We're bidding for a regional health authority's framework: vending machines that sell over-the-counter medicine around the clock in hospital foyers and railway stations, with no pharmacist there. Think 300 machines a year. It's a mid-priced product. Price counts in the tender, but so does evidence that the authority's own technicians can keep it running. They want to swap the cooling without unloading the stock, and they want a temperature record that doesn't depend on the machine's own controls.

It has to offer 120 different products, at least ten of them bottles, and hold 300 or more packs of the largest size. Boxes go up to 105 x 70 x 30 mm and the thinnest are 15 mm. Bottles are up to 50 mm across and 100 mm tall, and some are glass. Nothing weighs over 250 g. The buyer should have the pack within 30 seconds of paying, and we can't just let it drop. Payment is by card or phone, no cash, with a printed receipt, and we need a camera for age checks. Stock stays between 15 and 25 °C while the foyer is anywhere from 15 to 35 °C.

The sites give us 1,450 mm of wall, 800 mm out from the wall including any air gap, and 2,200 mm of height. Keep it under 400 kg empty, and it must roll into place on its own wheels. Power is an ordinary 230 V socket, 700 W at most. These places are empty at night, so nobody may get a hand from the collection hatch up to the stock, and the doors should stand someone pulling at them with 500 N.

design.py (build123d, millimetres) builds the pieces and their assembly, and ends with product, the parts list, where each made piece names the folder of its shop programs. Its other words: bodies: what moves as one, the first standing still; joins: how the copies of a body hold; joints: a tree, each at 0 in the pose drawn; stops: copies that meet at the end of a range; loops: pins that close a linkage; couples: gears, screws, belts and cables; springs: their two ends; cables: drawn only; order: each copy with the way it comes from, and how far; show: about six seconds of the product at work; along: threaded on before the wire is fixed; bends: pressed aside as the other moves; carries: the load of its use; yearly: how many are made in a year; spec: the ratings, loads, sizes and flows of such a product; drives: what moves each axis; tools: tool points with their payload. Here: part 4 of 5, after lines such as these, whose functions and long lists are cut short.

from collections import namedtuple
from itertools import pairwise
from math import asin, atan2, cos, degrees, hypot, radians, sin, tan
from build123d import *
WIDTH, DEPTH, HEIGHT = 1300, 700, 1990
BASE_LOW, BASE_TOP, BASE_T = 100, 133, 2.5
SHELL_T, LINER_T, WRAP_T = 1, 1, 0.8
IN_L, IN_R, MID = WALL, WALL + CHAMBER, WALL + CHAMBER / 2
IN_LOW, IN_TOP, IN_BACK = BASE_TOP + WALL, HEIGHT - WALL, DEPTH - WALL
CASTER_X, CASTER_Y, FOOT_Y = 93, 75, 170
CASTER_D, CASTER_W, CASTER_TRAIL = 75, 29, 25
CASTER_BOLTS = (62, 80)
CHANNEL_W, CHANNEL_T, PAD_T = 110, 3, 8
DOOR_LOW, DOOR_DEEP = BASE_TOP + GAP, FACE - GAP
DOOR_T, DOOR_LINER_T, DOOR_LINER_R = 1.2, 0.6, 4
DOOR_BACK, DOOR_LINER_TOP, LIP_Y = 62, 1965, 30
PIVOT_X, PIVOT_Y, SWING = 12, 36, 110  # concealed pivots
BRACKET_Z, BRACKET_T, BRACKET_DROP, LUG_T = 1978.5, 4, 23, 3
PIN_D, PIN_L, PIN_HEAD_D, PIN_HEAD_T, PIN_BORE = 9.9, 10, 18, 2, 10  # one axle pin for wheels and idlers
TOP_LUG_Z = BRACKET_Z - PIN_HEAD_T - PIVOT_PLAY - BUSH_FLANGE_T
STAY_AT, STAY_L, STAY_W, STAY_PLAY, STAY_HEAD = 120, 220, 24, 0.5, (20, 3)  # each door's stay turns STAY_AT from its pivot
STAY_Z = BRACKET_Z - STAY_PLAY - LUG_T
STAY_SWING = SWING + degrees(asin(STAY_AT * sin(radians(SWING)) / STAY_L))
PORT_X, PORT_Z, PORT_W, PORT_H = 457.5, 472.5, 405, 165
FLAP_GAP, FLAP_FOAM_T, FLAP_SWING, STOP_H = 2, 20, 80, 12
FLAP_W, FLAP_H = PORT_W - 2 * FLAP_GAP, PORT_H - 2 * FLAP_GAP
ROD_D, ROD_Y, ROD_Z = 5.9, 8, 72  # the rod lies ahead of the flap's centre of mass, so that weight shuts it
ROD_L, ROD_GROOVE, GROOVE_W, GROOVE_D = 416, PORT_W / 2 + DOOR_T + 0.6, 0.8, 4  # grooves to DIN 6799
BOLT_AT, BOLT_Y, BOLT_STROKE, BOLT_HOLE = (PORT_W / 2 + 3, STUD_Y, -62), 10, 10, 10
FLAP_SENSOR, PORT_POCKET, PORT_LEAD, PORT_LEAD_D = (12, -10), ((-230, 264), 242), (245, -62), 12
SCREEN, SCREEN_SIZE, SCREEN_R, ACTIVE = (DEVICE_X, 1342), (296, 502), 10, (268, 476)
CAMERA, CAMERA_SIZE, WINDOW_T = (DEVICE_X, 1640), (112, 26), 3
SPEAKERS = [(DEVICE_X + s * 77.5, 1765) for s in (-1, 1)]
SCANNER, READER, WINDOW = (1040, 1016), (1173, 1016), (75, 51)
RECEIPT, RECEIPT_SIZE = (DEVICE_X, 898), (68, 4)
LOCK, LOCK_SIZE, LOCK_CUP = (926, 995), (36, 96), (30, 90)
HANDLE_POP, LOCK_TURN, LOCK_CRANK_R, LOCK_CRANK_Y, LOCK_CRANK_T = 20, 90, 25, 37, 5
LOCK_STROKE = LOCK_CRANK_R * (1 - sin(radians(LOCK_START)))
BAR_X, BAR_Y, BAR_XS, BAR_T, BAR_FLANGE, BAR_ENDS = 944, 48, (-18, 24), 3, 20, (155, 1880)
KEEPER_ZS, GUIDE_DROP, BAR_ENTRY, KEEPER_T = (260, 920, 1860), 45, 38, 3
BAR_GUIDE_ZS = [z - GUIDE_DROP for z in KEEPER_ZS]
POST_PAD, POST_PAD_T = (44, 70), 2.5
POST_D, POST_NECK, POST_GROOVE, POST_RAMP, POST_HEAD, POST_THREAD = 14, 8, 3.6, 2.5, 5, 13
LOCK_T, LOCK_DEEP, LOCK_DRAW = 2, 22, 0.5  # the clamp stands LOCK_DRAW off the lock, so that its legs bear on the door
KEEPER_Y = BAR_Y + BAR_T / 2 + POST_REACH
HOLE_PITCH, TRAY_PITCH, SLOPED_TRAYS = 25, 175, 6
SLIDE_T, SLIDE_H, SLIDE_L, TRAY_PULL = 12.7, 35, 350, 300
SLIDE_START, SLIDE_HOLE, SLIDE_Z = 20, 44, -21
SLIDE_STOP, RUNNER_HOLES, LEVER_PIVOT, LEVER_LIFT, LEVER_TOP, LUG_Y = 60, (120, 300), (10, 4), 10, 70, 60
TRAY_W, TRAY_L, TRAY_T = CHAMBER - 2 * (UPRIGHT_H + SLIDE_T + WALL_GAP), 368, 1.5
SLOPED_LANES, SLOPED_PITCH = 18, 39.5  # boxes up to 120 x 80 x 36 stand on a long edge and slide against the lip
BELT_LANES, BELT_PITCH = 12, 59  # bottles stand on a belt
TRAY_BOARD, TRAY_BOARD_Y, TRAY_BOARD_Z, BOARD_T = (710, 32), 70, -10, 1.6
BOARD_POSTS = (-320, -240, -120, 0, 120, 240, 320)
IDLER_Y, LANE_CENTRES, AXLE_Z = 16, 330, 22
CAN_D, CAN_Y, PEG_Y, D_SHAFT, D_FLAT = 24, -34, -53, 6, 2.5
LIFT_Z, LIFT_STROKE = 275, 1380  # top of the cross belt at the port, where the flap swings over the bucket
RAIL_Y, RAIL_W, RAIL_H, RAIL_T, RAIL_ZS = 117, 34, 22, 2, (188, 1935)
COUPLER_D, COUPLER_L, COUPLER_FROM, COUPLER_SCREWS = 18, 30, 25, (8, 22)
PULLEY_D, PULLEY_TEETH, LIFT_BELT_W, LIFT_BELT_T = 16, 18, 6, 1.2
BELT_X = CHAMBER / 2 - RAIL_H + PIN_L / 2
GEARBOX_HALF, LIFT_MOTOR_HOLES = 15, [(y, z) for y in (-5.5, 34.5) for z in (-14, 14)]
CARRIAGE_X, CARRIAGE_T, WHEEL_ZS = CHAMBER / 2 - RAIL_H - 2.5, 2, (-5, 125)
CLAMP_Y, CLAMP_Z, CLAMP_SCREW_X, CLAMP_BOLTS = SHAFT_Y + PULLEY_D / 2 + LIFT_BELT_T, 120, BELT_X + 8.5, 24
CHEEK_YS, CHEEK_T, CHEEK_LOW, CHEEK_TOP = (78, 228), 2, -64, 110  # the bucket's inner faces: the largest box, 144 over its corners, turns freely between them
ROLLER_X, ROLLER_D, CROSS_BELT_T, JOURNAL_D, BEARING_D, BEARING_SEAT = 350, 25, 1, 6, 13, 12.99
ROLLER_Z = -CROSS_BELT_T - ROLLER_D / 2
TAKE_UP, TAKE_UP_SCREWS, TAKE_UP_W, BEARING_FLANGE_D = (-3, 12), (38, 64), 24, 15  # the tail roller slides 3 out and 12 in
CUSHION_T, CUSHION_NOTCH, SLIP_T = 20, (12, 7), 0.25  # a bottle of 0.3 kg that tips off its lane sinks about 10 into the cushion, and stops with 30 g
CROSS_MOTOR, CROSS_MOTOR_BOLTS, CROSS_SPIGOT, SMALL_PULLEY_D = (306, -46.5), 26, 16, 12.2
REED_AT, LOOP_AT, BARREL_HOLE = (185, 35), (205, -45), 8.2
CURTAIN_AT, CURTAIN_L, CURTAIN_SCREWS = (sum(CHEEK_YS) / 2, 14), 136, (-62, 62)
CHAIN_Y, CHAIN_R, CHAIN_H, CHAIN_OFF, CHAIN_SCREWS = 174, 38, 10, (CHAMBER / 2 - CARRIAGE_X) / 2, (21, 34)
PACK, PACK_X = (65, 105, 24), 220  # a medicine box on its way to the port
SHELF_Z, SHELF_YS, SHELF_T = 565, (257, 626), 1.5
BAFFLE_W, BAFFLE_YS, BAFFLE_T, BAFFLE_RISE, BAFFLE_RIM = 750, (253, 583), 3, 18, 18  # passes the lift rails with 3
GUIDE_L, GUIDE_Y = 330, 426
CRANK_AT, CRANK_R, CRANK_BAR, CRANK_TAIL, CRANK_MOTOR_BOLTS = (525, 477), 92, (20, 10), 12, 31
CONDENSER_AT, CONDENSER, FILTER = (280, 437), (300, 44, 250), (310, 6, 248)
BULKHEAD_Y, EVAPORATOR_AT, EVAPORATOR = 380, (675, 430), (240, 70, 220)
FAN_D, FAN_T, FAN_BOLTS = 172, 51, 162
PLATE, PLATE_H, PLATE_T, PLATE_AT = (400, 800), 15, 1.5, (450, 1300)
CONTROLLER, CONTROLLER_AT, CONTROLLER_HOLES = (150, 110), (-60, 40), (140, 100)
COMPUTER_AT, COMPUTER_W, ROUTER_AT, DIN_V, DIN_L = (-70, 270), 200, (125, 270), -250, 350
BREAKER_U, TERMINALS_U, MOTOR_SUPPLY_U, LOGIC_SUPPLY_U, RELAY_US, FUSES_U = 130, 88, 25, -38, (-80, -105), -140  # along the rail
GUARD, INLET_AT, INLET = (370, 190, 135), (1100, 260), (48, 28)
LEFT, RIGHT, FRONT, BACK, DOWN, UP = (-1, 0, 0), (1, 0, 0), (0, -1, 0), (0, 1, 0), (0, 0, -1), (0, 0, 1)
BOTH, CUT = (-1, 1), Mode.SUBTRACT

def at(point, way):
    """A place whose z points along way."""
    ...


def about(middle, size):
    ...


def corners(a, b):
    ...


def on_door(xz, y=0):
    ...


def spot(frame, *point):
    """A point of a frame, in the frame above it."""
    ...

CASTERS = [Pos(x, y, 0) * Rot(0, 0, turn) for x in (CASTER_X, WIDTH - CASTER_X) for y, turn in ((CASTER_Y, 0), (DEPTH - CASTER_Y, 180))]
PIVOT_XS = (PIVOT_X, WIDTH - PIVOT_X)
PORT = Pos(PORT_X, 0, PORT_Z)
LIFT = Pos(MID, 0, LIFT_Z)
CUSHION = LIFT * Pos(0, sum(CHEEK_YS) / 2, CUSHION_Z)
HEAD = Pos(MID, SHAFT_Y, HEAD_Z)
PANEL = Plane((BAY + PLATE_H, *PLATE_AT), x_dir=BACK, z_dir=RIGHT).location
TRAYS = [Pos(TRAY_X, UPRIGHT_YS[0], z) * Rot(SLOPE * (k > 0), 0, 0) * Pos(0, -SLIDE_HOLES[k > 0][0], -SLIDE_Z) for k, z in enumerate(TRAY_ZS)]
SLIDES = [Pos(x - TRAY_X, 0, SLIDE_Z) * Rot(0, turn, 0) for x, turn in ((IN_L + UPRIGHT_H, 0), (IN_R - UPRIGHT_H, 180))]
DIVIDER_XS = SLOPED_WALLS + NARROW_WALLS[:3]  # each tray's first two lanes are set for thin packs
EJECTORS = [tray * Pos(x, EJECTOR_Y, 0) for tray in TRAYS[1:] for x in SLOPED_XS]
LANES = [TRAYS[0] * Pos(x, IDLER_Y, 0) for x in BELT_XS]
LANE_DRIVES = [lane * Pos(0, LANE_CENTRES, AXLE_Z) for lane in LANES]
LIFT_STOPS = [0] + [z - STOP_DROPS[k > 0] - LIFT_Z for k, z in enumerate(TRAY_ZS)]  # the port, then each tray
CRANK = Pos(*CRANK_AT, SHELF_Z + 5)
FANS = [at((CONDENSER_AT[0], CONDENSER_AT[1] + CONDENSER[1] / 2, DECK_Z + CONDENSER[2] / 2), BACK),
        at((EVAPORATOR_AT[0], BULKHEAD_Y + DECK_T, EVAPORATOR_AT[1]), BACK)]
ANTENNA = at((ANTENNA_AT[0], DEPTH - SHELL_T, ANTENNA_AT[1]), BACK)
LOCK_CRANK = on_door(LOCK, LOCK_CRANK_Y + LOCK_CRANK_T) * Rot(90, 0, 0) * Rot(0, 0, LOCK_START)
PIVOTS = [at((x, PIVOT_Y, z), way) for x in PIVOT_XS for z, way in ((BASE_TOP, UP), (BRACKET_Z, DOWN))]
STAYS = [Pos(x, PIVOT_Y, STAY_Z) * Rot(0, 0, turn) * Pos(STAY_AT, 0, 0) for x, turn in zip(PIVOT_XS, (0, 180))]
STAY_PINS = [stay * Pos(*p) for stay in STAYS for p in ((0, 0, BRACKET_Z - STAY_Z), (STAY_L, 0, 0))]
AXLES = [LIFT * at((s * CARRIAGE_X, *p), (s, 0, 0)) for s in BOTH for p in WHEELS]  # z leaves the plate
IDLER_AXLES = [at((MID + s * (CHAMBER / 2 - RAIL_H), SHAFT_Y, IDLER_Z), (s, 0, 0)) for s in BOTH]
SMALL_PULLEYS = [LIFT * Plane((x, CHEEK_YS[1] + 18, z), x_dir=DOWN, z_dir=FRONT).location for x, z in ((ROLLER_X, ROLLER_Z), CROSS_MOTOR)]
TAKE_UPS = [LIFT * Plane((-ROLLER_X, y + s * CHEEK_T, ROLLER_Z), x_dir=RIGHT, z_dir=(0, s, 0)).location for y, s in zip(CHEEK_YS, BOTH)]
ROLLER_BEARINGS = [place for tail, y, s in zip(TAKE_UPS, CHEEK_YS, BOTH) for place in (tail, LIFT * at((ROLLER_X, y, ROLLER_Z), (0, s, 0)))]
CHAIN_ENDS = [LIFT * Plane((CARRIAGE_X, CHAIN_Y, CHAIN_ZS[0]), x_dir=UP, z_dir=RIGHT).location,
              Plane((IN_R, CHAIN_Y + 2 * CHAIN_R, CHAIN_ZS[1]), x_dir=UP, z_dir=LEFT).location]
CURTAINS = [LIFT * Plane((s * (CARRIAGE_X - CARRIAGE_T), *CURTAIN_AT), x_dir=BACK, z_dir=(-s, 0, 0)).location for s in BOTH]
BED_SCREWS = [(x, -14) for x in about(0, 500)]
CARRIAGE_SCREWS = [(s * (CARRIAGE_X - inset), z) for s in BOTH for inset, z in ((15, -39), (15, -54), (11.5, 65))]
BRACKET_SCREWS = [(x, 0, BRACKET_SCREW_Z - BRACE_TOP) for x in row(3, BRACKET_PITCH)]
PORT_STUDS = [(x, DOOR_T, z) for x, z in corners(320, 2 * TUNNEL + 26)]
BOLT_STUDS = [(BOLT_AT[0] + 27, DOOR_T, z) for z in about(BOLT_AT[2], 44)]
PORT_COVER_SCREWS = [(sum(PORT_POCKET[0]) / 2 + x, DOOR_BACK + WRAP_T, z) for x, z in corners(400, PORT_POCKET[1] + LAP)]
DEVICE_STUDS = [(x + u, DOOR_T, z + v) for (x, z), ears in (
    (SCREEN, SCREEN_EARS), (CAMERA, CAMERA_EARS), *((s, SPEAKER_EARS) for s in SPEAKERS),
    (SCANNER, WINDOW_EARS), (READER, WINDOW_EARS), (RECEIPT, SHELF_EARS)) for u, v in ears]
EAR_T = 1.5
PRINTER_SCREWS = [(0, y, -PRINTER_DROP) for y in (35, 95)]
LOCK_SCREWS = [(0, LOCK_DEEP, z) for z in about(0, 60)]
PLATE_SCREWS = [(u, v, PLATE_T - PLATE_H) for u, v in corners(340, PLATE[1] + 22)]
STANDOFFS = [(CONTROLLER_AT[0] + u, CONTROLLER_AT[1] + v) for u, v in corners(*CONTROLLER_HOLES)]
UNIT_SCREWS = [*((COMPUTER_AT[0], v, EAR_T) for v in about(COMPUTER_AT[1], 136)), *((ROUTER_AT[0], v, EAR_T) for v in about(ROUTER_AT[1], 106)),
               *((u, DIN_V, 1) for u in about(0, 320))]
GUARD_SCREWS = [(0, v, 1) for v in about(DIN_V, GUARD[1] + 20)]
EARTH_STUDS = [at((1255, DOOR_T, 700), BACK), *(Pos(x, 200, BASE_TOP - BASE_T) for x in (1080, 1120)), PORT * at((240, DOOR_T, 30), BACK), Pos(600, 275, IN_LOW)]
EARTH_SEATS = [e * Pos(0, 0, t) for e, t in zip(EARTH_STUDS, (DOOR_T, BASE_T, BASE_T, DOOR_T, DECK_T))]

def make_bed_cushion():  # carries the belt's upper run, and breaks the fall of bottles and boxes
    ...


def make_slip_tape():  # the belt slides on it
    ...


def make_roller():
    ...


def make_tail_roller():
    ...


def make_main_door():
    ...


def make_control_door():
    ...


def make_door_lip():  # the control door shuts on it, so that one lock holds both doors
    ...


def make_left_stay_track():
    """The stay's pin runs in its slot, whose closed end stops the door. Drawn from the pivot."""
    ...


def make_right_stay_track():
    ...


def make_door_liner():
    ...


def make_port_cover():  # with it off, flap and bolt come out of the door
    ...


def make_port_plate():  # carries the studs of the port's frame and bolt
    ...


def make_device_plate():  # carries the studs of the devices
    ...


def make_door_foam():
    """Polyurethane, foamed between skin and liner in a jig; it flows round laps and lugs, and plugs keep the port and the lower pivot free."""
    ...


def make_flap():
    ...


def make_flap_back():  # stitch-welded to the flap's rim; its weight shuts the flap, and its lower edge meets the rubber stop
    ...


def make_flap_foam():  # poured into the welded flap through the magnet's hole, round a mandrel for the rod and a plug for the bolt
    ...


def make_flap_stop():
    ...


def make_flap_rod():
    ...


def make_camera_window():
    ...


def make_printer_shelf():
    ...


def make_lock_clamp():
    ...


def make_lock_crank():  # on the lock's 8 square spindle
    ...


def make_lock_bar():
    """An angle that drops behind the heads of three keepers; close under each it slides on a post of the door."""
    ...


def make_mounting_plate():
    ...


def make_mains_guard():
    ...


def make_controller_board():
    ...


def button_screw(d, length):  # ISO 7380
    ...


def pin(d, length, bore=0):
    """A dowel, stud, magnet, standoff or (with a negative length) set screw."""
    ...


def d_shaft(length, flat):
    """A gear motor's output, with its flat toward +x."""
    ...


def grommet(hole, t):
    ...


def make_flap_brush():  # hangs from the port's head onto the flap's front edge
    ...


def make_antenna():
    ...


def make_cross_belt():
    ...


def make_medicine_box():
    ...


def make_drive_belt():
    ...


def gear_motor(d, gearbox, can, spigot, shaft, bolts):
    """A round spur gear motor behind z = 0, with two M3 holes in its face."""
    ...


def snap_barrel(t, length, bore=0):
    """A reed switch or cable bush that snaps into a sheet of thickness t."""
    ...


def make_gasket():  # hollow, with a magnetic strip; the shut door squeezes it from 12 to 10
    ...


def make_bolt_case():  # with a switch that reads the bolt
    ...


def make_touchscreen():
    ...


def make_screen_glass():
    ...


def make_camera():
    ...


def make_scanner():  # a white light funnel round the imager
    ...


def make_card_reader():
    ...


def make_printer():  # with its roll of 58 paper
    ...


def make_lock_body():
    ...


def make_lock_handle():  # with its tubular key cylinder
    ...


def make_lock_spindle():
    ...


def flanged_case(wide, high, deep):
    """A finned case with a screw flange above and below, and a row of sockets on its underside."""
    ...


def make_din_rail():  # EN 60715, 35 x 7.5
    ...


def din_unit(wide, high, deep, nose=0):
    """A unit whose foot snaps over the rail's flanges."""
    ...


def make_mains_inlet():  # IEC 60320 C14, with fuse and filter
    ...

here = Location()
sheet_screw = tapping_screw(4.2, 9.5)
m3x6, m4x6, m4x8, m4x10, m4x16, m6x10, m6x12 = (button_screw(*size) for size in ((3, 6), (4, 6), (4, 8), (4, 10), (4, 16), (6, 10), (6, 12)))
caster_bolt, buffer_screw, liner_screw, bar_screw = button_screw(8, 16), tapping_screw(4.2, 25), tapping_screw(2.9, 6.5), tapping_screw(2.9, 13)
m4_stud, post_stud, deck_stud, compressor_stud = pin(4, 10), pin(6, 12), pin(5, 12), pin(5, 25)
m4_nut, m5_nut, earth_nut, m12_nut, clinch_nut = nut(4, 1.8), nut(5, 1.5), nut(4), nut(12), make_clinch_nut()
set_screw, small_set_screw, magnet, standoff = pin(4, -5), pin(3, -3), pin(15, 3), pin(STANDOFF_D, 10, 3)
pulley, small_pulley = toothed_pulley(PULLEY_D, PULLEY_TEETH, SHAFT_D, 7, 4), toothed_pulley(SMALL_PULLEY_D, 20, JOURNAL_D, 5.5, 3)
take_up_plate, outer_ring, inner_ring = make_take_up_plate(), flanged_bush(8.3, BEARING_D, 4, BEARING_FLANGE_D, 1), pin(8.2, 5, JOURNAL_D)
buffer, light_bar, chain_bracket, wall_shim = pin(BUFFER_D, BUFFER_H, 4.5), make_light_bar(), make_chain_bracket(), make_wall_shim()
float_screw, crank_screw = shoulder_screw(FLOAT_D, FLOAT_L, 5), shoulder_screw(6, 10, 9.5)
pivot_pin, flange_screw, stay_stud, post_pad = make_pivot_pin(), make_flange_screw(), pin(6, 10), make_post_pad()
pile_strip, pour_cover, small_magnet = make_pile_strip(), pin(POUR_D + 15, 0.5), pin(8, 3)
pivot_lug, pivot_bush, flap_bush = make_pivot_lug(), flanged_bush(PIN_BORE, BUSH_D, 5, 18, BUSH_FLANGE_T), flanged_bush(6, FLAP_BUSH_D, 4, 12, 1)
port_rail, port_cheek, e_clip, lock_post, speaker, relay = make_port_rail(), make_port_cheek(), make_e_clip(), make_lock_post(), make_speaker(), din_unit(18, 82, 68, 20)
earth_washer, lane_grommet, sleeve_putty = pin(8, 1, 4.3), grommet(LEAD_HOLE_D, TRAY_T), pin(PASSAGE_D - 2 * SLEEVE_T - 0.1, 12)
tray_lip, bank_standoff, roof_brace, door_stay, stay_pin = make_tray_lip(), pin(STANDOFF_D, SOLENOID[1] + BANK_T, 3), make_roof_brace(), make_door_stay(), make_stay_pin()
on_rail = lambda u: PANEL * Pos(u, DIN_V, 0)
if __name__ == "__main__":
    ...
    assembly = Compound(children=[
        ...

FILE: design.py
        CUSHION * make_bed_cushion(),  # Bed cushion-1
        CUSHION * Pos(0, 0, CUSHION_T) * make_slip_tape(),  # Slip tape-1
        *[LIFT * at((x, y + s * CHEEK_T, z), (0, s, 0)) * sheet_screw for y, s in zip(CHEEK_YS, BOTH) for x, z in BED_SCREWS + CARRIAGE_SCREWS],  # Cheek screw
        LIFT * at((ROLLER_X, CHEEK_YS[0] + 2, ROLLER_Z), BACK) * make_roller(),  # Roller-1
        LIFT * at((-ROLLER_X, CHEEK_YS[0] + 2, ROLLER_Z), BACK) * make_tail_roller(),  # Tail roller-1
        *[t * take_up_plate for t in TAKE_UPS],  # Take up plate
        *[t * Pos(u, 0, CHEEK_T) * sheet_screw for t in TAKE_UPS for u in TAKE_UP_SCREWS],  # Take up screw
        *[b * outer_ring for b in ROLLER_BEARINGS],  # Roller bearing
        *[b * Pos(0, 0, -1) * inner_ring for b in ROLLER_BEARINGS],  # Roller bearing ring
        LIFT * make_cross_belt(),  # Cross belt-1
        LIFT * Pos(PACK_X, sum(CHEEK_YS) / 2, 0) * make_medicine_box(),  # Medicine box-1
        LIFT * Pos(CROSS_MOTOR[0], CHEEK_YS[1], CROSS_MOTOR[1]) * Rot(-90, 0, 0) * gear_motor(32, 26, 41, CROSS_SPIGOT, D_SHAFT, CROSS_MOTOR_BOLTS),  # Cross motor-1
        LIFT * Plane((CROSS_MOTOR[0], CHEEK_YS[1] - 10, CROSS_MOTOR[1]), x_dir=DOWN, z_dir=BACK).location * d_shaft(28, 14),  # Cross motor shaft-1
        *[LIFT * at((x, CHEEK_YS[1] + CHEEK_T, CROSS_MOTOR[1]), BACK) * m3x6 for x in about(CROSS_MOTOR[0], CROSS_MOTOR_BOLTS)],  # Cross motor screw
        *[p * small_pulley for p in SMALL_PULLEYS],  # Small pulley
        *[p * at((r + 3, 0, 10.75), RIGHT) * small_set_screw for p, r in zip(SMALL_PULLEYS, (JOURNAL_D / 2, D_FLAT))],  # Pulley set screw
        LIFT * make_drive_belt(),  # Drive belt-1
        *[c * light_bar for c in CURTAINS],  # Light bar
        *[c * Pos(u, 0, 6) * bar_screw for c in CURTAINS for u in CURTAIN_SCREWS],  # Light bar screw
        LIFT * at((CARRIAGE_T - CARRIAGE_X, *REED_AT), LEFT) * snap_barrel(CARRIAGE_T, 21),  # Shelf sensor-1
        LIFT * at((CARRIAGE_X - CARRIAGE_T, *LOOP_AT), RIGHT) * snap_barrel(CARRIAGE_T, 5, 6),  # Cable bush-1
        *[c * chain_bracket for c in CHAIN_ENDS],  # Chain bracket
        *[c * Pos(u, 0, 3) * liner_screw for c in CHAIN_ENDS for u in CHAIN_SCREWS],  # Chain screw

        here * make_main_door(),  # Main door-1
        here * make_control_door(),  # Control door-1
        *[Pos(x, PIVOT_Y, z) * Rot(0, turn, 0) * pivot_lug for x in PIVOT_XS for z, turn in ((DOOR_LOW + DOOR_T, 0), (TOP_LUG_Z, 180))],  # Pivot lug
        *[at((x, PIVOT_Y, z), way) * pivot_bush for x in PIVOT_XS for z, way in ((DOOR_LOW, UP), (TOP_LUG_Z, DOWN))],  # Pivot bush
        *[p * pivot_pin for p in PIVOTS],  # Pivot pin
        Pos(PIVOT_XS[0], PIVOT_Y, STAY_Z - STAY_PLAY) * make_left_stay_track(),  # Left stay track-1
        Pos(PIVOT_XS[1], PIVOT_Y, STAY_Z - STAY_PLAY) * make_right_stay_track(),  # Right stay track-1
        *[s * door_stay for s in STAYS],  # Door stay
        *[p * stay_pin for p in STAY_PINS],  # Stay pin
        *[p * at((0, 0, BRACKET_T), DOWN) * stay_stud for p in STAY_PINS[::2]],  # Stay stud
        *[p * Pos(0, 0, LUG_T) * m6x10 for p in STAY_PINS[1::2]],  # Stay screw
        here * make_door_lip(),  # Door lip-1
        here * make_door_foam(),  # Door foam-1
        here * make_door_liner(),  # Door liner-1
        Pos(MID, 0, (IN_LOW + IN_TOP) / 2) * make_gasket(),  # Gasket-1
        PORT * make_port_plate(),  # Port plate-1
        *[PORT * at(p, BACK) * m4_stud for p in PORT_STUDS + BOLT_STUDS],  # Port stud
        *[PORT * at(p, BACK) * Pos(0, 0, 2 * DOOR_T) * m4_nut for p in PORT_STUDS + BOLT_STUDS],  # Port nut
        *[PORT * Rot(0, turn, 0) * port_rail for turn in (180, 0)],  # Port rail
        *[PORT * Pos(x, 0, 0) * port_cheek for x in about(0, PORT_W + DOOR_T)],  # Port cheek
        PORT * make_flap_stop(),  # Flap stop-1
        *[PORT * Rot(0, turn, 0) * Pos(-PORT_W / 2, 0, 0) * pile_strip for turn in (0, 180)],  # Pile strip
        PORT * make_flap_brush(),  # Flap brush-1
        PORT * make_flap(),  # Flap-1
        PORT * make_flap_foam(),  # Flap foam-1
        PORT * make_flap_back(),  # Flap back-1
        *[PORT * at((s * FLAP_W / 2, ROD_Y, ROD_Z), (-s, 0, 0)) * flap_bush for s in BOTH],  # Flap bush
        PORT * at((0, ROD_Y, ROD_Z), RIGHT) * make_flap_rod(),  # Flap rod-1
        *[PORT * Plane((s * (ROD_GROOVE + 0.05), ROD_Y, ROD_Z), x_dir=FRONT, z_dir=(s, 0, 0)).location * e_clip for s in BOTH],  # Rod clip
        PORT * Pos(*BOLT_AT) * make_bolt_case(),  # Bolt case-1
        PORT * Pos(*BOLT_AT) * at((25, BOLT_Y, 0), LEFT) * pin(8, 36),  # Flap bolt-1
        PORT * at((PORT_W / 2, *FLAP_SENSOR), RIGHT) * snap_barrel(DOOR_T, 21),  # Flap sensor-1
        PORT * at((FLAP_W / 2, *FLAP_SENSOR), LEFT) * small_magnet,  # Flap magnet-1
        PORT * make_port_cover(),  # Port cover-1
        *[PORT * at(p, BACK) * liner_screw for p in PORT_COVER_SCREWS],  # Port cover screw
        PORT * at((PORT_LEAD[0], DOOR_BACK + WRAP_T, PORT_LEAD[1]), BACK) * grommet(PORT_LEAD_D, WRAP_T),  # Port grommet-1

        here * make_device_plate(),  # Device plate-1
        *[at(p, BACK) * m4_stud for p in DEVICE_STUDS],  # Device stud
        *[at(p, BACK) * Pos(0, 0, DOOR_T + EAR_T) * m4_nut for p in DEVICE_STUDS],  # Device nut
        *[e * m4_stud for e in EARTH_STUDS],  # Earth stud
        *[e * earth_washer for e in EARTH_SEATS],  # Earth washer
        *[e * Pos(0, 0, 1) * earth_nut for e in EARTH_SEATS],  # Earth nut
        on_door(SCREEN) * make_touchscreen(),  # Touchscreen-1
        on_door(SCREEN) * make_screen_glass(),  # Screen glass-1
        on_door(CAMERA) * make_camera(),  # Camera-1
        on_door(CAMERA) * make_camera_window(),  # Camera window-1
        *[on_door(s) * speaker for s in SPEAKERS],  # Speaker
        on_door(SCANNER) * make_scanner(),  # Scanner-1
        on_door(SCANNER) * at((0, 18, 0), FRONT) * pin(12, 3),  # Scanner lens-1
        on_door(READER) * make_card_reader(),  # Card reader-1
        on_door(RECEIPT) * make_printer_shelf(),  # Printer shelf-1
        on_door(RECEIPT) * make_printer(),  # Printer-1
        *[on_door(RECEIPT) * at(p, DOWN) * Pos(0, 0, EAR_T) * m4x8 for p in PRINTER_SCREWS],  # Printer screw
        on_door(LOCK) * make_lock_body(),  # Lock body-1
        on_door(LOCK) * make_lock_handle(),  # Lock handle-1
        on_door(LOCK) * make_lock_spindle(),  # Lock spindle-1
        on_door(LOCK) * make_lock_clamp(),  # Lock clamp-1
        *[on_door(LOCK, LOCK_DRAW + LOCK_T) * at(p, BACK) * m4x8 for p in LOCK_SCREWS],  # Lock screw
        LOCK_CRANK * make_lock_crank(),  # Lock crank-1
        LOCK_CRANK * at((0, 0, 0), DOWN) * button_screw(5, 8),  # Spindle screw-1
        LOCK_CRANK * at((LOCK_CRANK_R, 0, 0), DOWN) * crank_screw,  # Shoulder screw-1
        Pos(BAR_X, BAR_Y, 0) * make_lock_bar(),  # Lock bar-1
        *[Pos(BAR_X, DOOR_T, z) * post_pad for z in BAR_GUIDE_ZS],  # Post pad
        *[at((BAR_X, DOOR_T, z), BACK) * post_stud for z in BAR_GUIDE_ZS],  # Post stud
        *[at((BAR_X, DOOR_T + POST_PAD_T, z), BACK) * lock_post for z in BAR_GUIDE_ZS],  # Lock post
        *[at((BAR_X, KEEPER_Y, z), FRONT) * lock_post for z in KEEPER_ZS],  # Lock post
        *[at((BAR_X, KEEPER_Y + KEEPER_T, z), BACK) * m6x12 for z in KEEPER_ZS],  # Keeper screw

        PANEL * make_mounting_plate(),  # Mounting plate-1
        *[PANEL * Pos(*p) * sheet_screw for p in PLATE_SCREWS],  # Plate screw
        *[PANEL * Pos(*p, -PLATE_T) * standoff for p in STANDOFFS],  # Standoff
        PANEL * Pos(*CONTROLLER_AT, 10 - PLATE_T) * make_controller_board(),  # Controller board-1
        *[PANEL * Pos(*p, 10 - PLATE_T + BOARD_T) * m3x6 for p in STANDOFFS],  # Board screw
        PANEL * Pos(*COMPUTER_AT) * flanged_case(COMPUTER_W, 120, 36),  # Computer-1
        PANEL * Pos(*ROUTER_AT) * flanged_case(80, 90, 26),  # Router-1
        PANEL * Pos(0, DIN_V) * make_din_rail(),  # DIN rail-1
        *[PANEL * Pos(*p) * sheet_screw for p in UNIT_SCREWS],  # Unit screw
        on_rail(BREAKER_U) * din_unit(36, 84, 76, 22),  # Leakage breaker-1
        on_rail(TERMINALS_U) * din_unit(42, 56, 48, 12),  # Terminal block-1
        on_rail(MOTOR_SUPPLY_U) * din_unit(63, 125, 118),  # Motor supply-1
        on_rail(LOGIC_SUPPLY_U) * din_unit(40, 125, 118),  # Logic supply-1
        *[on_rail(u) * relay for u in RELAY_US],  # Relay
        on_rail(FUSES_U) * din_unit(31, 72, 60, 14),  # Fuse block-1
        PANEL * make_mains_guard(),  # Mains guard-1
        *[PANEL * Pos(*p) * sheet_screw for p in GUARD_SCREWS],  # Guard screw
        Pos(INLET_AT[0], DEPTH - SHELL_T, INLET_AT[1]) * make_mains_inlet(),  # Mains inlet-1
        ANTENNA * make_antenna(),  # Antenna-1
        ANTENNA * at((0, 0, -SHELL_T), DOWN) * m12_nut,  # Antenna nut-1
    ])


# ======================================================================== the product
def some(name, *numbers):
    return [f"{name}-{n}" for n in numbers]


def every(name, count, lot=0):
    """The copies of a piece; with lot, that run of count copies."""
    return some(name, *range(lot * count + 1, (lot + 1) * count + 1))


def one(*names):
    return [f"{name}-1" for name in names]


def made(material, finish, *names, **more):
    return {n: {"folder": n.lower().replace(" ", "_"), "material": material, "finish": finish, **more} for n in names}


def stock(what, *names):
    return {n: {"bought": what} for n in names}

def unit(what, material, finish, grams=None, threads=None):
    return {"bought": what, "material": material, "finish": finish, **({"grams": grams} if grams else {}), **({"threads": threads} if threads else {})}


def threads(d, mouths, way, length, male=False):
    pitch = {3: 0.5, 4: 0.7, 5: 0.8, 6: 1, 8: 1.25, 12: 1.75}[d]
    return [{"male": male, "d": d, "pitch": pitch, "from": p, "to": tuple(Vector(p) + Vector(way) * length)} for p in mouths]


def joined(how, copies, to):
    """Joins each copy to one piece, or in turn to a list of them."""
    return [[a, b, how] for a, b in zip(copies, [to] * len(copies) if isinstance(to, str) else to)]


def joint(name, kind, on, point, axis, span=None, **more):
    return {"name": name, "type": kind, "on": on, "moves": name, "at": point, "axis": axis, **({"range": span} if span else {}), **more}


def drive(name, by, rated, peak, speed, **more):
    return {"joint": name, "by": by, "rated": rated, "peak": peak, "speed": speed, **more}


def way_of(frame, way):
    return tuple(Vector(spot(frame, *way)) - frame.position)


def go(way, distance):
    return tuple(v * distance for v in way)


def put(copies, *moves, **more):
    """A step of the order; the moves lead from the copies' place outward."""
    return {"put": [copies] if isinstance(copies, str) else copies, **({"path": moves} if moves else {}), **more}


def built(name, steps, *moves, **more):
    """A group that is built on the bench, and then put in."""
    return [{"group": name, "steps": steps}, put("@" + name, *moves, **more)]


WHITE, ZINC, BLACK, CREAM = "white paint", "zinc steel", "black plastic", "#ece6c8 plastic"
DC01, GALVANISED, S235, ACETAL, STEEL = "steel DC01", "galvanised steel DX51D", "mild steel S235", "acetal (POM)", "steel"
CASTER = "swivel castor 75 mm with brake, 200 kg"
SLIDE = "ball bearing drawer slides 35 x 350, 45 kg, with end stops, the left one with a lock-in lever"
REEL = "constant-force cord reel 25 N, 400 travel, with one-way rotary damper 0.4 N s/mm"
LANE_SOLENOID = "push solenoid actuator 24 V 0.9 A at 10% duty, 8 N at 6 mm stroke, spring return, with thermal fuse 102 C"
LANE_MOTOR = "DC gear motor 24 V 0.25 A, 20 rpm, 0.83 Nm"
LIFT_MOTOR = "DC worm gear motor 24 V 2.5 A, 200 rpm, 0.9 Nm, with encoder"
CROSS_GEAR_MOTOR = "DC gear motor 32 mm, 24 V 0.4 A, 110 rpm, 0.4 Nm"
BAFFLE_MOTOR = "DC gear motor 24 V 0.12 A, 20 rpm, 0.8 Nm"
BOLT = "solenoid bolt actuator 24 V 0.35 A, 10 mm stroke, spring return"
FAN = "axial fan motor 172 x 51, 230 V 25 W"
PILLOW, BEARING = "pillow block ball bearing KP08", "flanged ball bearing F686-2RS"
T_HANDLE = "pop-out T-handle vending lock, quarter turn"
MONITOR, IMAGER = "open-frame touch monitor 21.5 inch, 12 V 25 W", "barcode scanner module 640 x 480, USB 5 V"
CONNECTOR = "keyed panel connector, 8 poles"
COIL = "finned condenser 300 x 250 with shroud and filter-drier"
TRAY_COUNT, EJECTOR_COUNT = len(TRAYS), len(EJECTORS)
TRAY_PANS = one("Belt tray") + every("Sloped tray", SLOPED_TRAYS)
LANE_NS, EJECTOR_NS, FOUR = range(1, BELT_LANES + 1), range(1, EJECTOR_COUNT + 1), range(1, 5)
DOOR_STUDS = [*every("Device stud", len(DEVICE_STUDS)), "Earth stud-1"]
tray_of = lambda n: f"tray {2 + (n - 1) // SLOPED_LANES}"

PIECES = {
    **made(S235, WHITE, "Base pan", "Caster channel", "Keeper angle", "Left pivot bracket", "Right pivot bracket", "Pivot lug",
           "Post pad", "Left stay track", "Right stay track", "Wall tie"),
    **made(S235, WHITE, "Roof brace", threads=threads(6, BRACKET_SCREWS, BACK, BRACKET_T)),
    **made(S235, WHITE, "Caster pad", threads=threads(8, [(*p, 0) for p in corners(*CASTER_BOLTS)], UP, PAD_T) + threads(12, [(0, FOOT_Y - CASTER_Y, 0)], UP, PAD_T)),
    **made(DC01, WHITE, "Side panel", "Roof", "Back panel", "Partition", "Sill", "Main door", "Control door", "Door lip", "Flap", "Flap back",
           "Device plate", "Port plate", "Vent grille", "Belt tray"),
    **made(DC01, "light grey paint", "Sloped tray", "Tray lip"),  # a PTFE coat, on which boxes slide
    **made(DC01, "dark grey paint", "Port rail", "Port cheek"),
    **made(GALVANISED, ZINC, "Liner wrap", "Left liner", "Right liner", "Door liner", "Rear duct", "Upright", "Harness riser", "Cooling deck", "Bulkhead",
           "Hood casing", "Baffle shelf", "Louvred cover", "Port cover", "Solenoid rail", "Lift rail", "Left tensioner", "Right tensioner", "Left carriage", "Right carriage",
           "Take up plate", "Slider bed", "Printer shelf", "Lock clamp", "Lock bar", "Mounting plate", "Mains guard"),
    **made(DC01, WHITE, "Motor bracket", "Head beam"),
    **made("aluminium 5052-H32", "aluminium", "Baffle", "Front cheek", "Rear cheek"),
    **made(S235, ZINC, "Door stay"),
    **made(S235, ZINC, "Lock crank", threads=threads(5, [(LOCK_CRANK_R, 0, 0)], UP, LOCK_CRANK_T)),
    **made("stainless steel 303", "stainless steel", "Stay pin", threads=threads(6, [(0, 0, 0)], DOWN, LUG_T + 2 * STAY_PLAY + STAY_HEAD[1])),
    **made("stainless steel 304", "stainless steel", "Pivot pin"),
    **made("stainless steel 303", "stainless steel", "Flap rod"),
    **made("stainless steel 303", "stainless steel", "Axle pin", threads=threads(6, [(0, 0, 0)], UP, PIN_HEAD_T + PIN_L)),
    **made("free-cutting steel 11SMnPb30", ZINC, "Lock post", threads=threads(6, [(0, 0, 0)], UP, POST_THREAD)),
    **made("stainless steel 303", "stainless steel", "Coupler", threads=threads(4, [(COUPLER_D / 2, 0, z) for z in COUPLER_SCREWS], LEFT, 5)),
    **made("hardened shaft steel", "steel", "Lift shaft"),
    **made("aluminium 6061-T6", "aluminium", "Roller", "Tail roller"),
    **made("aluminium 6061-T6", "aluminium", "Baffle crank",
           threads=threads(4, [(0, -CRANK_TAIL, CRANK_BAR[1] / 2)], BACK, 9) + threads(5, [(0, CRANK_R, 0)], UP, CRANK_BAR[1])),
    **made(ACETAL, CREAM, "Ejector"),  # a sliding grade with 20% of PTFE, as slippery as the trays' coat
    **made(ACETAL, CREAM, "Sprocket", "Lane idler"),
    **made(ACETAL, BLACK, "Lift wheel", "Lift idler"),
    **made("ABS", "light grey plastic", "Cassette", "Drain pan"),
    **made("PP", "white plastic", "Divider", "Tall divider"),
    **made("HDPE", BLACK, "Baffle guide"),
    **made("PVC", "grey plastic", "Side strip", "Cross strip", "Air sleeve", "Cable sleeve", "Front filler", "Rear filler"),
    **made("foam", "#e6d9a2 plastic", "Cabinet foam", "Door foam", "Flap foam"),  # rigid polyurethane of 50 g a litre
    **made("foam", "dark grey plastic", "Hood", "Hatch"),  # rigid and flame-retardant
    **made("foam", "dark grey rubber", "Bed cushion"),  # soft closed-cell EVA
    **made("rubber EPDM", "black rubber", "Flap stop"),
    **made("acrylic", "#262626 plastic", "Camera window"),
    **made("FR4", "green", "Tray board", "Controller board"),
    **stock("TAPPING 4.2x9.5", "Grille screw", "Duct screw", "Upright screw", "Riser screw", "Deck screw", "Shelf screw", "Guide screw",
            "Switch screw", "Slide screw", "Rail screw", "Portal screw", "Cheek screw", "Plate screw", "Unit screw", "Guard screw",
            "Reel screw", "Socket screw", "Take up screw", "Tie screw"),
    **stock("TAPPING 4.2x25", "Buffer screw"), **stock("TAPPING 2.9x6.5", "Port cover screw", "Chain screw"), **stock("TAPPING 2.9x13", "Light bar screw"),
    # Set screws, and machine screws in drives, pivots, stays, lock and casters, go in with medium thread-locker.
    **stock("ISO7380 M3x6", "Baffle motor screw", "Clamp screw", "Cross motor screw", "Board screw", "Solenoid screw"),
    **stock("ISO7380 M4x6", "Runner screw", "Cover screw"), **stock("ISO7380 M4x16", "Pillow screw"), **stock("ISO7380 M6x10", "Stay screw"),
    **stock("ISO7380 M4x8", "Lift motor screw", "Printer screw", "Lock screw"), **stock("ISO7380 M4x10", "Fan screw"),
    **stock("ISO7380 M5x8", "Spindle screw"), **stock("ISO7380 M6x12", "Axle screw", "Keeper screw"), **stock("ISO7380 M8x16", "Caster bolt"),
    **stock("ISO4026 M4x5", "Crank set screw", "Shaft set screw"), **stock("ISO4026 M3x3", "Pulley set screw"),
    **stock("ISO10511 M4", "Port nut", "Device nut", "Pillow nut", "Cord nut"), **stock("ISO7040 M5", "Deck nut"),
    **stock("ISO4032 M4", "Earth nut"), **stock("ISO4032 M12", "Foot nut", "Antenna nut"), **stock("CLINCH M4", "Cover nut"),
    **stock("STUD M5x25", "Compressor stud", "Hood stud"), **stock("STUD M5x12", "Deck stud"),
    **stock("STANDOFF M3x10", "Standoff"), **stock("STANDOFF M3x25", "Rail standoff"),
    **stock("DIN6799 4", "Rod clip"), **stock("MAGNET 15x3", "Switch magnet", "Shelf magnet"), **stock("MAGNET 8x3", "Flap magnet", "Filter magnet", "Crank magnet"),
    **stock("STUD M4x10", "Port stud", "Device stud", "Earth stud", "Cord stud"), **stock("STUD M6x12", "Post stud"), **stock("STUD M6x10", "Stay stud"),
    "Caster plate": unit(CASTER, STEEL, "blackened steel", 300),
    "Caster fork": unit(CASTER, STEEL, "blackened steel", 280),
    "Caster wheel": unit(CASTER, "PA6", BLACK, 140),
    "Levelling foot": unit("levelling foot M12 x 120", STEEL, ZINC, 200, threads(12, [(0, 0, 19)], UP, 120, True)),
    **dict.fromkeys(("Shoulder screw", "Crank pin"),
                    unit("shoulder screw ISO 7379, 6 x 10, M5", STEEL, "blackened steel", threads=threads(5, [(0, 0, 0)], DOWN, 9.5, True))),
    "Float screw": unit("shoulder screw 5 x 8, M4", STEEL, ZINC, threads=threads(4, [(0, 0, 0)], DOWN, 5, True)),
    "Bracket screw": unit("flanged button head screw ISO 7380-2, M6 x 12", STEEL, ZINC, threads=threads(6, [(0, 0, 0)], DOWN, 12, True)),
    "Wall shim": unit("slotted shims 20 x 20, packed to the gap", STEEL, ZINC),
    "Pour cover": unit("self-adhesive cover disc 40", "PVC", "white plastic"),
    **dict.fromkeys(("Unit socket", "Unit plug"), unit("latching connector 230 V 10 A, with earth and two shrouded signal poles", "PA6", "grey plastic")),
    "Level switch": unit("water level sensor 30 V 0.5 A, with adhesive foot", "ABS", "white plastic"),
    "Air filter": unit("washable air filter 310 x 248", "PVC", BLACK),
    "Tray socket": unit(CONNECTOR, "PA6", "white plastic"),
    "Tray plug": unit(CONNECTOR, "PA6", "white plastic"),
    "Climate probe": unit("temperature and humidity sensor 5 V, self-adhesive", "ABS", "white plastic", 20),
    "Logger": unit("temperature logger 0.5 C with its own cell, self-adhesive", "ABS", "blue plastic", 60),
    "Compressor": unit("hermetic compressor R134a, 230 V 220 W, with overload cut-out", STEEL, "black paint", 8500),
    "Condenser": unit(COIL, STEEL, "black paint", 2400, threads(4, [(0, CONDENSER[1] / 2, z) for z in about(CONDENSER[2] / 2, FAN_BOLTS)], FRONT, 6)),
    "Filter drier": unit(COIL, "copper", "copper", 40),
    "Evaporator": unit("finned evaporator 240 x 220 with drip tray", "aluminium", "aluminium", 1900, threads(4, [(0, EVAPORATOR[1] / 2, z) for z in about(0, FAN_BOLTS)], FRONT, 6)),
    "Fan frame": unit(FAN, "aluminium", "black paint", 550),
    "Fan rotor": unit(FAN, "PBT-GF30", BLACK, 250),
    "Baffle motor": unit(BAFFLE_MOTOR, STEEL, "steel", 200, threads(3, [(x, 0, 0) for x in about(0, CRANK_MOTOR_BOLTS)], DOWN, 7)),
    "Baffle motor shaft": unit(BAFFLE_MOTOR, STEEL, "steel", 6),
    "Limit switch": unit("reed proximity sensor 30 V 0.5 A", "ABS", BLACK, 6),  # a magnet works it, and nothing presses it
    "Slide": unit(SLIDE, STEEL, ZINC, 210),
    "Runner": unit(SLIDE, STEEL, ZINC, 190, threads(4, [(SLIDE_T, y, 0) for y in RUNNER_HOLES], LEFT, 4.7)),
    "Slide lever": unit(SLIDE, STEEL, "blue plastic", 14),
    "Tray reel": unit(REEL, "PA6", BLACK, 90),
    "Reel cord": unit("steel cord 1.5 x 400 of the reel's constant-force spring, 25 N", STEEL, "steel"),
    "Cord eye": unit("crimp eye 4 for 1.5 steel cord", STEEL, ZINC),
    "Hatch seal": unit("self-adhesive foam tape 10 x 4.5", "foam", "black rubber"),
    "Pile strip": unit("self-adhesive pile strip 5 wide", "felt", "black rubber"),
    "Flap brush": {**unit("self-adhesive brush strip 15 high", "PA6", BLACK), "flexible": True},
    "Chain bracket": unit("drag chain 7 x 7, R38, 950 long, with two end brackets", "PA6", BLACK, 30),
    "Hood seal": unit("self-adhesive foam tape 25 x 6", "foam", "black rubber"),
    "Air stop": unit("self-adhesive foam strip 45 x 25", "foam", "black rubber"),
    **dict.fromkeys(("Sleeve putty", "Hood putty", "Bulkhead putty"), unit("duct sealing putty", "rubber", "grey rubber")),
    "Edge trim": unit("rubber edge trim for 2 mm sheet", "rubber", "black rubber"),
    "Cable bush": unit("snap-in strain relief bush for 6 mm cable", "PA6", BLACK),
    "Port grommet": unit("rubber grommet 10 x 12", "rubber", "black rubber"),
    "Grommet": unit("rubber grommet 4 x 6", "rubber", "black rubber"),
    "Earth washer": unit("toothed lock washer DIN 6798 A 4.3", STEEL, ZINC),
    "Board post": unit("self-clinching snap-top standoff 4 x 10", STEEL, ZINC),
    "Solenoid": unit(LANE_SOLENOID, STEEL, ZINC, 84),
    "Plunger": unit(LANE_SOLENOID, STEEL, "steel", 15),
    "Lane belt": unit("link belt 40 wide, 770 long, 10 mm pitch, grip top", "TPU", "#2f8f86 plastic", 75),
    "Lane motor": unit(LANE_MOTOR, ACETAL, "blue plastic", 85),
    "Lane motor shaft": unit(LANE_MOTOR, STEEL, "steel", 12),
    "Buffer": unit("rubber buffer 20 x 16 with steel sleeve", "rubber", "black rubber"),
    "Lift pin": unit("spring detent pin 6 mm, grip 34", STEEL, ZINC),
    "Lift motor": unit(LIFT_MOTOR, STEEL, "steel", 520, threads(4, [(GEARBOX_HALF, *p) for p in LIFT_MOTOR_HOLES], LEFT, 8)),
    "Lift motor shaft": unit(LIFT_MOTOR, STEEL, "steel", 32),
    "Pillow block": unit(PILLOW, "zinc", "zinc", 35),
    "Pillow ring": unit(PILLOW, STEEL, "steel", 13, threads(4, [(8, 0, 10)], LEFT, 4)),
    "Lift pulley": unit("timing pulley HTD 3M, 18 teeth, bore 8", "aluminium", "aluminium", threads=threads(4, [(PULLEY_D / 2, 0, 11.5)], LEFT, 4)),
    "Small pulley": unit("timing pulley GT2, 20 teeth, bore 6", "aluminium", "aluminium", threads=threads(3, [(SMALL_PULLEY_D / 2, 0, 10.75)], LEFT, 3)),
    "Lift belt": unit("timing belt HTD 3M, 6 wide, 3378 long, steel cord", "rubber", "black rubber"),
    "Drive belt": unit("timing belt GT2, 6 wide, 150 long", "rubber", "black rubber"),
    "Cross belt": unit("elastic polyurethane conveyor belt 144 x 1465", "TPU", "#2f8f86 plastic"),  # the take-up stretches it by 1%
    "Slip tape": {**unit("self-adhesive polyester slip film 150 x 0.25, trimmed to size", "PET", "white plastic"), "flexible": True},
    "Medicine box": {**unit("box of tablets", "card", "#e8a33d paint", 40), "prop": True},
    "Belt clamp": unit("belt clamping plate HTD 3M", "aluminium", "aluminium", threads=threads(3, [(CLAMP_SCREW_X - BELT_X, 0, z) for z in about(0, CLAMP_BOLTS)], FRONT, 4)),
    "Roller bearing": unit(BEARING, STEEL, "steel"),
    "Roller bearing ring": unit(BEARING, STEEL, "steel"),
    "Cross motor": unit(CROSS_GEAR_MOTOR, STEEL, "steel", 220, threads(3, [(x, 0, 0) for x in about(0, CROSS_MOTOR_BOLTS)], DOWN, 7)),
    "Cross motor shaft": unit(CROSS_GEAR_MOTOR, STEEL, "steel", 6),
    "Light bar": unit("infrared light curtain bar 5 V, nine beams", "ABS", BLACK, 16),
    **dict.fromkeys(("Shelf sensor", "Flap sensor"), unit("reed sensor 8 mm, snap-in", "PA6", BLACK)),
    "Pivot bush": unit("flanged plain bush 10 x 12 x 5", "sintered bronze", "bronze"),
    "Flap bush": unit("flanged plain bush 6 x 8 x 4", ACETAL, BLACK),
    "Gasket": unit("magnetic door gasket 838 x 1795", "TPE", "grey rubber", 650),
    "Bolt case": unit(BOLT, STEEL, ZINC, 130),
    "Flap bolt": unit(BOLT, STEEL, "steel", 14),
    "Touchscreen": unit(MONITOR, STEEL, "black paint", 3900),
    "Screen glass": unit(MONITOR, "glass", "#666b8a plastic", 950),
    "Camera": unit("binocular camera module, USB 5 V", "ABS", BLACK, 90),
    "Speaker": unit("loudspeaker 52 mm, 4 ohm 3 W", STEEL, "dark grey paint", 70),
    "Scanner": unit(IMAGER, "ABS", "#d8d8d8 plastic", 140),
    "Scanner lens": unit(IMAGER, "glass", "#303030 plastic"),
    "Card reader": unit("contactless card reader, USB 5 V", "ABS", BLACK, 90),
    "Printer": unit("thermal kiosk printer 58 mm, 12 V 24 W", STEEL, "dark grey paint", 650, threads(4, PRINTER_SCREWS, UP, 7.5)),
    "Lock body": unit(T_HANDLE, "zinc", "#b4b4b4 paint", 280, threads(4, LOCK_SCREWS, FRONT, 7)),
    "Lock handle": unit(T_HANDLE, "zinc", "#a2a2a2 paint", 200),
    "Lock spindle": unit(T_HANDLE, STEEL, "steel", 28, threads(5, [(0, LOCK_CRANK_Y + LOCK_CRANK_T - 0.2, 0)], FRONT, 10)),
    "Computer": unit("Android box computer 12 V 15 W", "aluminium", "black paint", 750),
    "Router": unit("4G router 12 V 4 W", "aluminium", "dark grey paint", 220),
    "Antenna": unit("4G puck antenna with M12 stud and coaxial lead", "ABS", BLACK, 60, threads(12, [(0, 0, 0)], DOWN, 16, True)),
    "Fuse block": unit("rail fuse terminals 5 x 20, five ways, 12 V: 0.4 A, 1 A and three of 3.15 A", "PA6", "grey plastic", 80),
    "DIN rail": unit("top-hat rail EN 60715, 35 x 7.5", STEEL, ZINC),
    "Leakage breaker": unit("RCBO circuit breaker 230 V 6 A 30 mA", "PA6", "white plastic", 220),
    "Terminal block": unit("rail terminal block, 8 poles, 230 V 20 A", "PA6", "grey plastic", 90),
    "Motor supply": unit("rail power supply 230 V to 24 V 10 A", "aluminium", "aluminium", 1000),
    "Logic supply": unit("rail power supply 230 V to 12 V 10 A", "aluminium", "aluminium", 600),
    "Relay": unit("rail relay 16 A, coil 12 V with diode", "PA6", "blue plastic", 90),
    "Mains inlet": unit("mains inlet IEC C14 230 V 6 A with fuse and filter", "PA6", BLACK, 90),
}


def tray_body(k):
    shared = [TRAY_PANS[k], f"Tray board-{k + 1}", *every("Board post", len(BOARD_POSTS), k),
              *(c for name in ("Runner", "Runner screw", "Float screw") for c in every(name, 2, k))]
    if k == 0:
        return shared + every("Tall divider", BELT_LANES + 1) + [c for name in ("Cassette", "Lane motor", "Lane belt", "Grommet") for c in every(name, BELT_LANES)]
    return shared + [*(f"{name}-{k}" for name in ("Tray lip", "Solenoid rail", "Cord stud", "Cord eye", "Cord nut")), *every("Rail standoff", 3, k - 1),
                     *every("Solenoid screw", 3, k - 1), *every("Solenoid", SLOPED_LANES, k - 1), *every("Divider", len(DIVIDER_XS), k - 1)]


BODIES = {
    "cabinet": [],
    "main door": [*one("Main door", "Door lip", "Door foam", "Door liner", "Gasket", "Port plate", "Flap stop", "Flap rod", "Bolt case"), "Switch magnet-2",
                  *one("Left stay track", "Flap sensor", "Flap brush", "Port cover", "Port grommet"), *every("Port cover screw", 4), "Earth stud-4", "Earth washer-4", "Earth nut-4",
                  *every("Port stud", 6), *every("Port nut", 6), *every("Pour cover", 2, 1),
                  *(c for name in ("Pivot lug", "Pivot bush", "Port rail", "Port cheek", "Pile strip", "Rod clip") for c in every(name, 2))],
    "flap": [*one("Flap", "Flap foam", "Flap back", "Flap magnet"), *every("Flap bush", 2)],
    "flap bolt": one("Flap bolt"),
    "control door": [*one("Control door", "Touchscreen", "Screen glass", "Camera", "Camera window", "Scanner", "Scanner lens", "Card reader", "Printer shelf",
                          "Printer", "Lock body", "Lock clamp", "Device plate", "Earth washer", "Earth nut"), *every("Pivot lug", 2, 1), *every("Pivot bush", 2, 1),
                     *DOOR_STUDS, *every("Device nut", len(DEVICE_STUDS)), *every("Speaker", 2), *every("Printer screw", 2),
                     *every("Lock screw", 2), *(c for name in ("Post pad", "Post stud", "Lock post") for c in every(name, 3)), "Right stay track-1"],
    **{f"stay {n}": [f"Door stay-{n}", f"Stay pin-{2 * n}", f"Stay screw-{n}"] for n in (1, 2)},
    "lock": one("Lock spindle", "Lock crank", "Spindle screw", "Shoulder screw"),
    "handle": one("Lock handle"),
    "lock bar": one("Lock bar"),
    "lift": [*one("Left carriage", "Right carriage", "Front cheek", "Rear cheek", "Slider bed", "Bed cushion", "Slip tape", "Cross belt", "Cross motor", "Drive belt", "Shelf sensor"),
             *one("Edge trim", "Cable bush", "Chain bracket"), "Switch magnet-1", *every("Cheek screw", 16),
             *(c for name in ("Belt clamp", "Cross motor screw", "Light bar", "Take up plate", "Chain screw") for c in every(name, 2)),
             *(c for name in ("Axle pin", "Axle screw", "Clamp screw", "Roller bearing", "Light bar screw", "Take up screw") for c in every(name, 4))],
    "lift shaft": ["Lift motor shaft-1", *every("Shaft set screw", 8), *(c for name in ("Coupler", "Lift shaft", "Pillow ring", "Lift pulley") for c in every(name, 2))],
    **{f"lift idler {n}": some("Lift idler", n) for n in (1, 2)},
    **{f"lift wheel {n}": some("Lift wheel", n) for n in FOUR},
    "cross belt": ["Cross motor shaft-1", "Small pulley-2", "Pulley set screw-2"],
    "drive roller": ["Roller-1", "Small pulley-1", "Pulley set screw-1", *some("Roller bearing ring", 2, 4)],
    "tail roller": ["Tail roller-1", *some("Roller bearing ring", 1, 3)],
    "pack": one("Medicine box"),
    "baffle crank": one("Baffle crank", "Baffle motor shaft", "Crank set screw", "Crank pin") + every("Crank magnet", 2),
    "baffle": one("Baffle"),
    **{f"fan {n}": some("Fan rotor", n) for n in (1, 2)},
    **{f"caster swivel {n}": some("Caster fork", n) for n in FOUR},
    **{f"caster wheel {n}": some("Caster wheel", n) for n in FOUR},
    **{f"tray {k + 1}": tray_body(k) for k in range(TRAY_COUNT)},
    **{f"tray latch {k + 1}": some("Slide lever", k + 1) for k in range(TRAY_COUNT)},
    **{f"lane {n}": [f"Sprocket-{n}", f"Lane motor shaft-{n}"] for n in LANE_NS},
    **{f"lane idler {n}": some("Lane idler", n) for n in LANE_NS},
    **{f"ejector {n}": [f"Ejector-{n}", f"Plunger-{n}"] for n in EJECTOR_NS},
}

JOINS = [
    # Base: MIG stitches. Shell, liners, tray lips and stud plates: spot welds. Pivots, tracks, door lip and flap: TIG.
    *joined("weld", every("Caster pad", 4), some("Caster channel", 1, 1, 2, 2)),
    *joined("weld", [*every("Caster channel", 2), *every("Side panel", 2), *one("Back panel", "Partition", "Sill")], "Base pan-1"),
    *joined("weld", [*every("Side panel", 2), *every("Roof brace", 2), *one("Back panel", "Partition")], "Roof-1"),
    *joined("weld", every("Pivot pin", 4), one("Base pan", "Left pivot bracket", "Base pan", "Right pivot bracket")),
    *joined("weld", [*every("Side panel", 2), "Partition-1"], "Back panel-1"),
    *joined("weld", one("Left liner", "Right liner"), "Liner wrap-1"),
    *joined("weld", one("Keeper angle", "Motor bracket"), one("Partition", "Head beam")),
    # A pivot lug is welded along its tab, and along its whole outer edge to the door's side flange.
    *joined("weld", every("Pivot lug", 2) + one("Port plate", "Door lip", "Left stay track"), "Main door-1"),
    *joined("weld", every("Pivot lug", 2, 1) + every("Post pad", 3) + one("Device plate", "Right stay track"), "Control door-1"),
    *joined("weld", every("Tray lip", SLOPED_TRAYS), TRAY_PANS[1:]),
    *joined("weld", some("Port rail", 1, 1, 2, 2), some("Port cheek", 1, 2, 1, 2)),
    ["Flap back-1", "Flap-1", "weld"],
    # The foam bonds to all that it is poured against.
    *joined("glue", one("Side panel", "Base pan", "Roof", "Back panel", "Partition", "Liner wrap", "Left liner", "Right liner")
            + every("Air sleeve", 4) + every("Cable sleeve", 3), "Cabinet foam-1"),
    *joined("glue", one("Main door", "Door liner"), "Door foam-1"),
    *joined("glue", one("Flap", "Flap back"), "Flap foam-1"),
    # Polyurethane adhesive, or the piece's own adhesive back.
    *joined("glue", every("Side strip", 2) + every("Cross strip", 2), one("Left liner", "Right liner", "Liner wrap", "Liner wrap")),
    *joined("glue", one("Bed cushion", "Slip tape", "Hood"), one("Slider bed", "Bed cushion", "Hood casing")),
    *joined("glue", one("Gasket", "Main door"), "Door liner-1"),
    *joined("glue", one("Drain pan", "Level switch", "Hatch", "Hatch seal"), one("Cooling deck", "Drain pan", "Louvred cover", "Hatch")),
    *joined("glue", every("Pile strip", 2) + one("Flap brush"), every("Port cheek", 2) + ["Port rail-2"]),
    *joined("glue", every("Pour cover", 4), one("Back panel", "Back panel", "Door liner", "Door liner")),
    *joined("glue", every("Filter magnet", 2), "Air filter-1"),
    *joined("glue", one("Logger", "Climate probe", "Flap stop", "Camera window", "Switch magnet"),
            one("Left liner", "Right liner", "Port rail", "Camera", "Right carriage")),
    *joined("glue", every("Crank magnet", 2), "Baffle crank-1"),
    *joined("glue", every("Front filler", 2) + one("Rear filler"), one("Left liner", "Right liner", "Left liner")),
    *joined("glue", one("Hood seal", "Air stop", "Edge trim", "Flap magnet"), one("Hood", "Right liner", "Front cheek", "Flap")),
    # Putty is kneaded in round pipes and cables; it clings, stays soft and pulls out again
    *joined("glue", every("Sleeve putty", 3) + one("Hood putty", "Bulkhead putty"), every("Cable sleeve", 3) + one("Hood", "Bulkhead")),
    # These cling to the steel liners, so that they can be moved with the trays and the door switch.
    *joined("magnet", every("Shelf magnet", len(LIFT_STOPS)), "Left liner-1"),
    ["Switch magnet-2", "Door liner-1", "magnet"],
    # These come off by hand, for cleaning.
    *joined("magnet", every("Filter magnet", 2), "Condenser-1"),
    # Studs, standoffs, board posts and cover nuts are clinched: the sheet flows into their undercut, and they need no interference
    *joined("press", [*every("Compressor stud", 4), *every("Deck stud", 6), *every("Hood stud", 2), *some("Cover nut", 1, 3), "Earth stud-5"], "Cooling deck-1"),
    *joined("press", some("Cover nut", 2, 4), "Baffle shelf-1"),
    *(j for k in range(SLOPED_TRAYS) for j in joined("press", every("Rail standoff", 3, k), f"Solenoid rail-{k + 1}")),
    *joined("press", [*every("Port stud", 6), "Earth stud-4"], "Port plate-1"),
    *joined("press", DOOR_STUDS, "Device plate-1"),
    *joined("press", every("Post stud", 3) + every("Stay stud", 2), every("Post pad", 3) + one("Left pivot bracket", "Right pivot bracket")),
    *joined("press", every("Cord stud", SLOPED_TRAYS), TRAY_PANS[1:]),
    *joined("press", some("Earth stud", 2, 3), "Base pan-1"),
    *joined("press", every("Standoff", 4), "Mounting plate-1"),
    # True press fits; bushes and bearings stop on their flanges, and the plungers are knurled.
    *joined("press", every("Pivot bush", 4), every("Pivot lug", 4)),
    *joined("press", every("Flap bush", 2), "Flap-1"),
    *joined("press", every("Roller bearing", 4), ["Take up plate-1", "Front cheek-1", "Take up plate-2", "Rear cheek-1"]),
    *joined("press", every("Roller bearing ring", 4), 2 * one("Tail roller", "Roller")),
    *joined("press", every("Sprocket", BELT_LANES), every("Lane motor shaft", BELT_LANES)),
    *joined("press", every("Ejector", EJECTOR_COUNT), every("Plunger", EJECTOR_COUNT)),
    *(j for k, tray in enumerate(TRAY_PANS) for how, to in (("press", tray), ("snap", f"Tray board-{k + 1}"))
      for j in joined(how, every("Board post", len(BOARD_POSTS), k), to)),
    *(j for k, tray in enumerate(TRAY_PANS[1:]) for j in joined("snap", every("Divider", len(DIVIDER_XS), k), tray)),
    *joined("snap", every("Cassette", BELT_LANES) + every("Tall divider", BELT_LANES + 1), "Belt tray-1"),
    *joined("snap", every("Lane motor", BELT_LANES), every("Cassette", BELT_LANES)),
    *joined("snap", every("Tray socket", TRAY_COUNT), "Harness riser-1"),
    *joined("snap", every("Lift pin", 2), every("Lift rail", 2)),
    *joined("snap", one("Leakage breaker", "Terminal block", "Motor supply", "Logic supply", "Fuse block") + every("Relay", 2), "DIN rail-1"),
    *joined("snap", one("Mains inlet", "Shelf sensor", "Cable bush", "Flap sensor"), [*one("Back panel", "Left carriage", "Right carriage"), "Port cheek-2"]),
]

UNLOCKED = {"handle": HANDLE_POP, "lock": LOCK_TURN}
OPENED = {**UNLOCKED, "control door": SWING, "main door": SWING}
JOINTS = [
    joint("lift", "slide", "cabinet", spot(LIFT, 0, RAIL_Y, 0), UP, (0, LIFT_STROKE)),
    joint("lift shaft", "hinge", "cabinet", spot(HEAD, 0, 0, 0), RIGHT),
    *(joint(f"lift idler {n}", "hinge", "cabinet", spot(a, 0, 0, PIN_L / 2), RIGHT) for n, a in enumerate(IDLER_AXLES, 1)),
    *(joint(f"lift wheel {n}", "hinge", "lift", spot(a, 0, 0, PIN_L / 2), RIGHT) for n, a in enumerate(AXLES, 1)),
    joint("cross belt", "hinge", "lift", spot(SMALL_PULLEYS[1], 0, 0, 0), BACK),
    *(joint(name, "hinge", "lift", spot(LIFT, s * ROLLER_X, sum(CHEEK_YS) / 2, ROLLER_Z), BACK) for name, s in zip(("tail roller", "drive roller"), BOTH)),
    # The box only lies on the cross belt, which carries it
    joint("pack", "slide", "lift", spot(LIFT, PACK_X, sum(CHEEK_YS) / 2, 0), LEFT, (0, PACK_X), loose=True),
    joint("baffle crank", "hinge", "cabinet", spot(CRANK, 0, 0, 0), UP, (0, 180)),
    joint("baffle", "slide", "cabinet", (MID, GUIDE_Y, SHELF_Z + BAFFLE_RISE), FRONT, (0, 2 * CRANK_R)),
    joint("control door", "hinge", "cabinet", (PIVOT_XS[1], PIVOT_Y, DOOR_LOW), UP, (0, SWING), after=UNLOCKED),
    joint("lock", "hinge", "control door", spot(on_door(LOCK), 0, LOCK_CRANK_Y, 0), FRONT, (0, LOCK_TURN), after={"handle": HANDLE_POP},
          holds_by=one("Lock handle", "Lock body")),
    joint("handle", "slide", "lock", spot(on_door(LOCK), 0, 0, 0), FRONT, (0, HANDLE_POP)),
    joint("lock bar", "slide", "control door", (BAR_X, BAR_Y, LOCK[1]), UP, (0, LOCK_STROKE)),
    joint("main door", "hinge", "cabinet", (PIVOT_XS[0], PIVOT_Y, DOOR_LOW), DOWN, (0, SWING), after={**UNLOCKED, "control door": SWING}),
    *(joint(f"stay {n}", "hinge", "cabinet", spot(s, 0, 0, LUG_T / 2), way, (0, STAY_SWING)) for n, s, way in zip((1, 2), STAYS, (DOWN, UP))),
    joint("flap bolt", "slide", "main door", spot(PORT * Pos(*BOLT_AT), 0, BOLT_Y, 0), RIGHT, (0, BOLT_STROKE)),
    joint("flap", "hinge", "main door", spot(PORT, 0, ROD_Y, ROD_Z), RIGHT, (0, FLAP_SWING), after={"flap bolt": BOLT_STROKE}, holds_by="hand"),
    *(joint(f"fan {n}", "hinge", "cabinet", spot(f, 0, 0, FAN_T / 2), BACK) for n, f in enumerate(FANS, 1)),
    *(joint(f"caster swivel {n}", "hinge", "cabinet", spot(c, 0, 0, BASE_LOW - 11), UP) for n, c in enumerate(CASTERS, 1)),
    *(joint(f"caster wheel {n}", "hinge", f"caster swivel {n}", spot(c, 0, -CASTER_TRAIL, CASTER_D / 2), RIGHT) for n, c in enumerate(CASTERS, 1)),
    # Its lever locks each tray in. Unlocked, a full sloped tray pulls with 92 N; its reel takes 25 N, and lets it down slowly to the slides' stops.
    *(joint(f"tray {n}", "slide", "cabinet", spot(t, 0, TRAY_L / 2, SLIDE_Z), way_of(t, FRONT), (0, TRAY_PULL),
            after={**OPENED, f"tray latch {n}": LEVER_LIFT}, holds_by=[f"Slide lever-{n}", f"Slide-{2 * n - 1}"]) for n, t in enumerate(TRAYS, 1)),
    *(joint(f"tray latch {n}", "hinge", f"tray {n}", spot(t * SLIDES[0], 9, *LEVER_PIVOT), RIGHT, (0, LEVER_LIFT), holds_by="hand") for n, t in enumerate(TRAYS, 1)),
    *(joint(f"lane {n}", "hinge", "tray 1", spot(d, 0, 0, 0), RIGHT) for n, d in enumerate(LANE_DRIVES, 1)),
    *(joint(f"lane idler {n}", "hinge", "tray 1", spot(lane, 0, 0, AXLE_Z), RIGHT) for n, lane in enumerate(LANES, 1)),
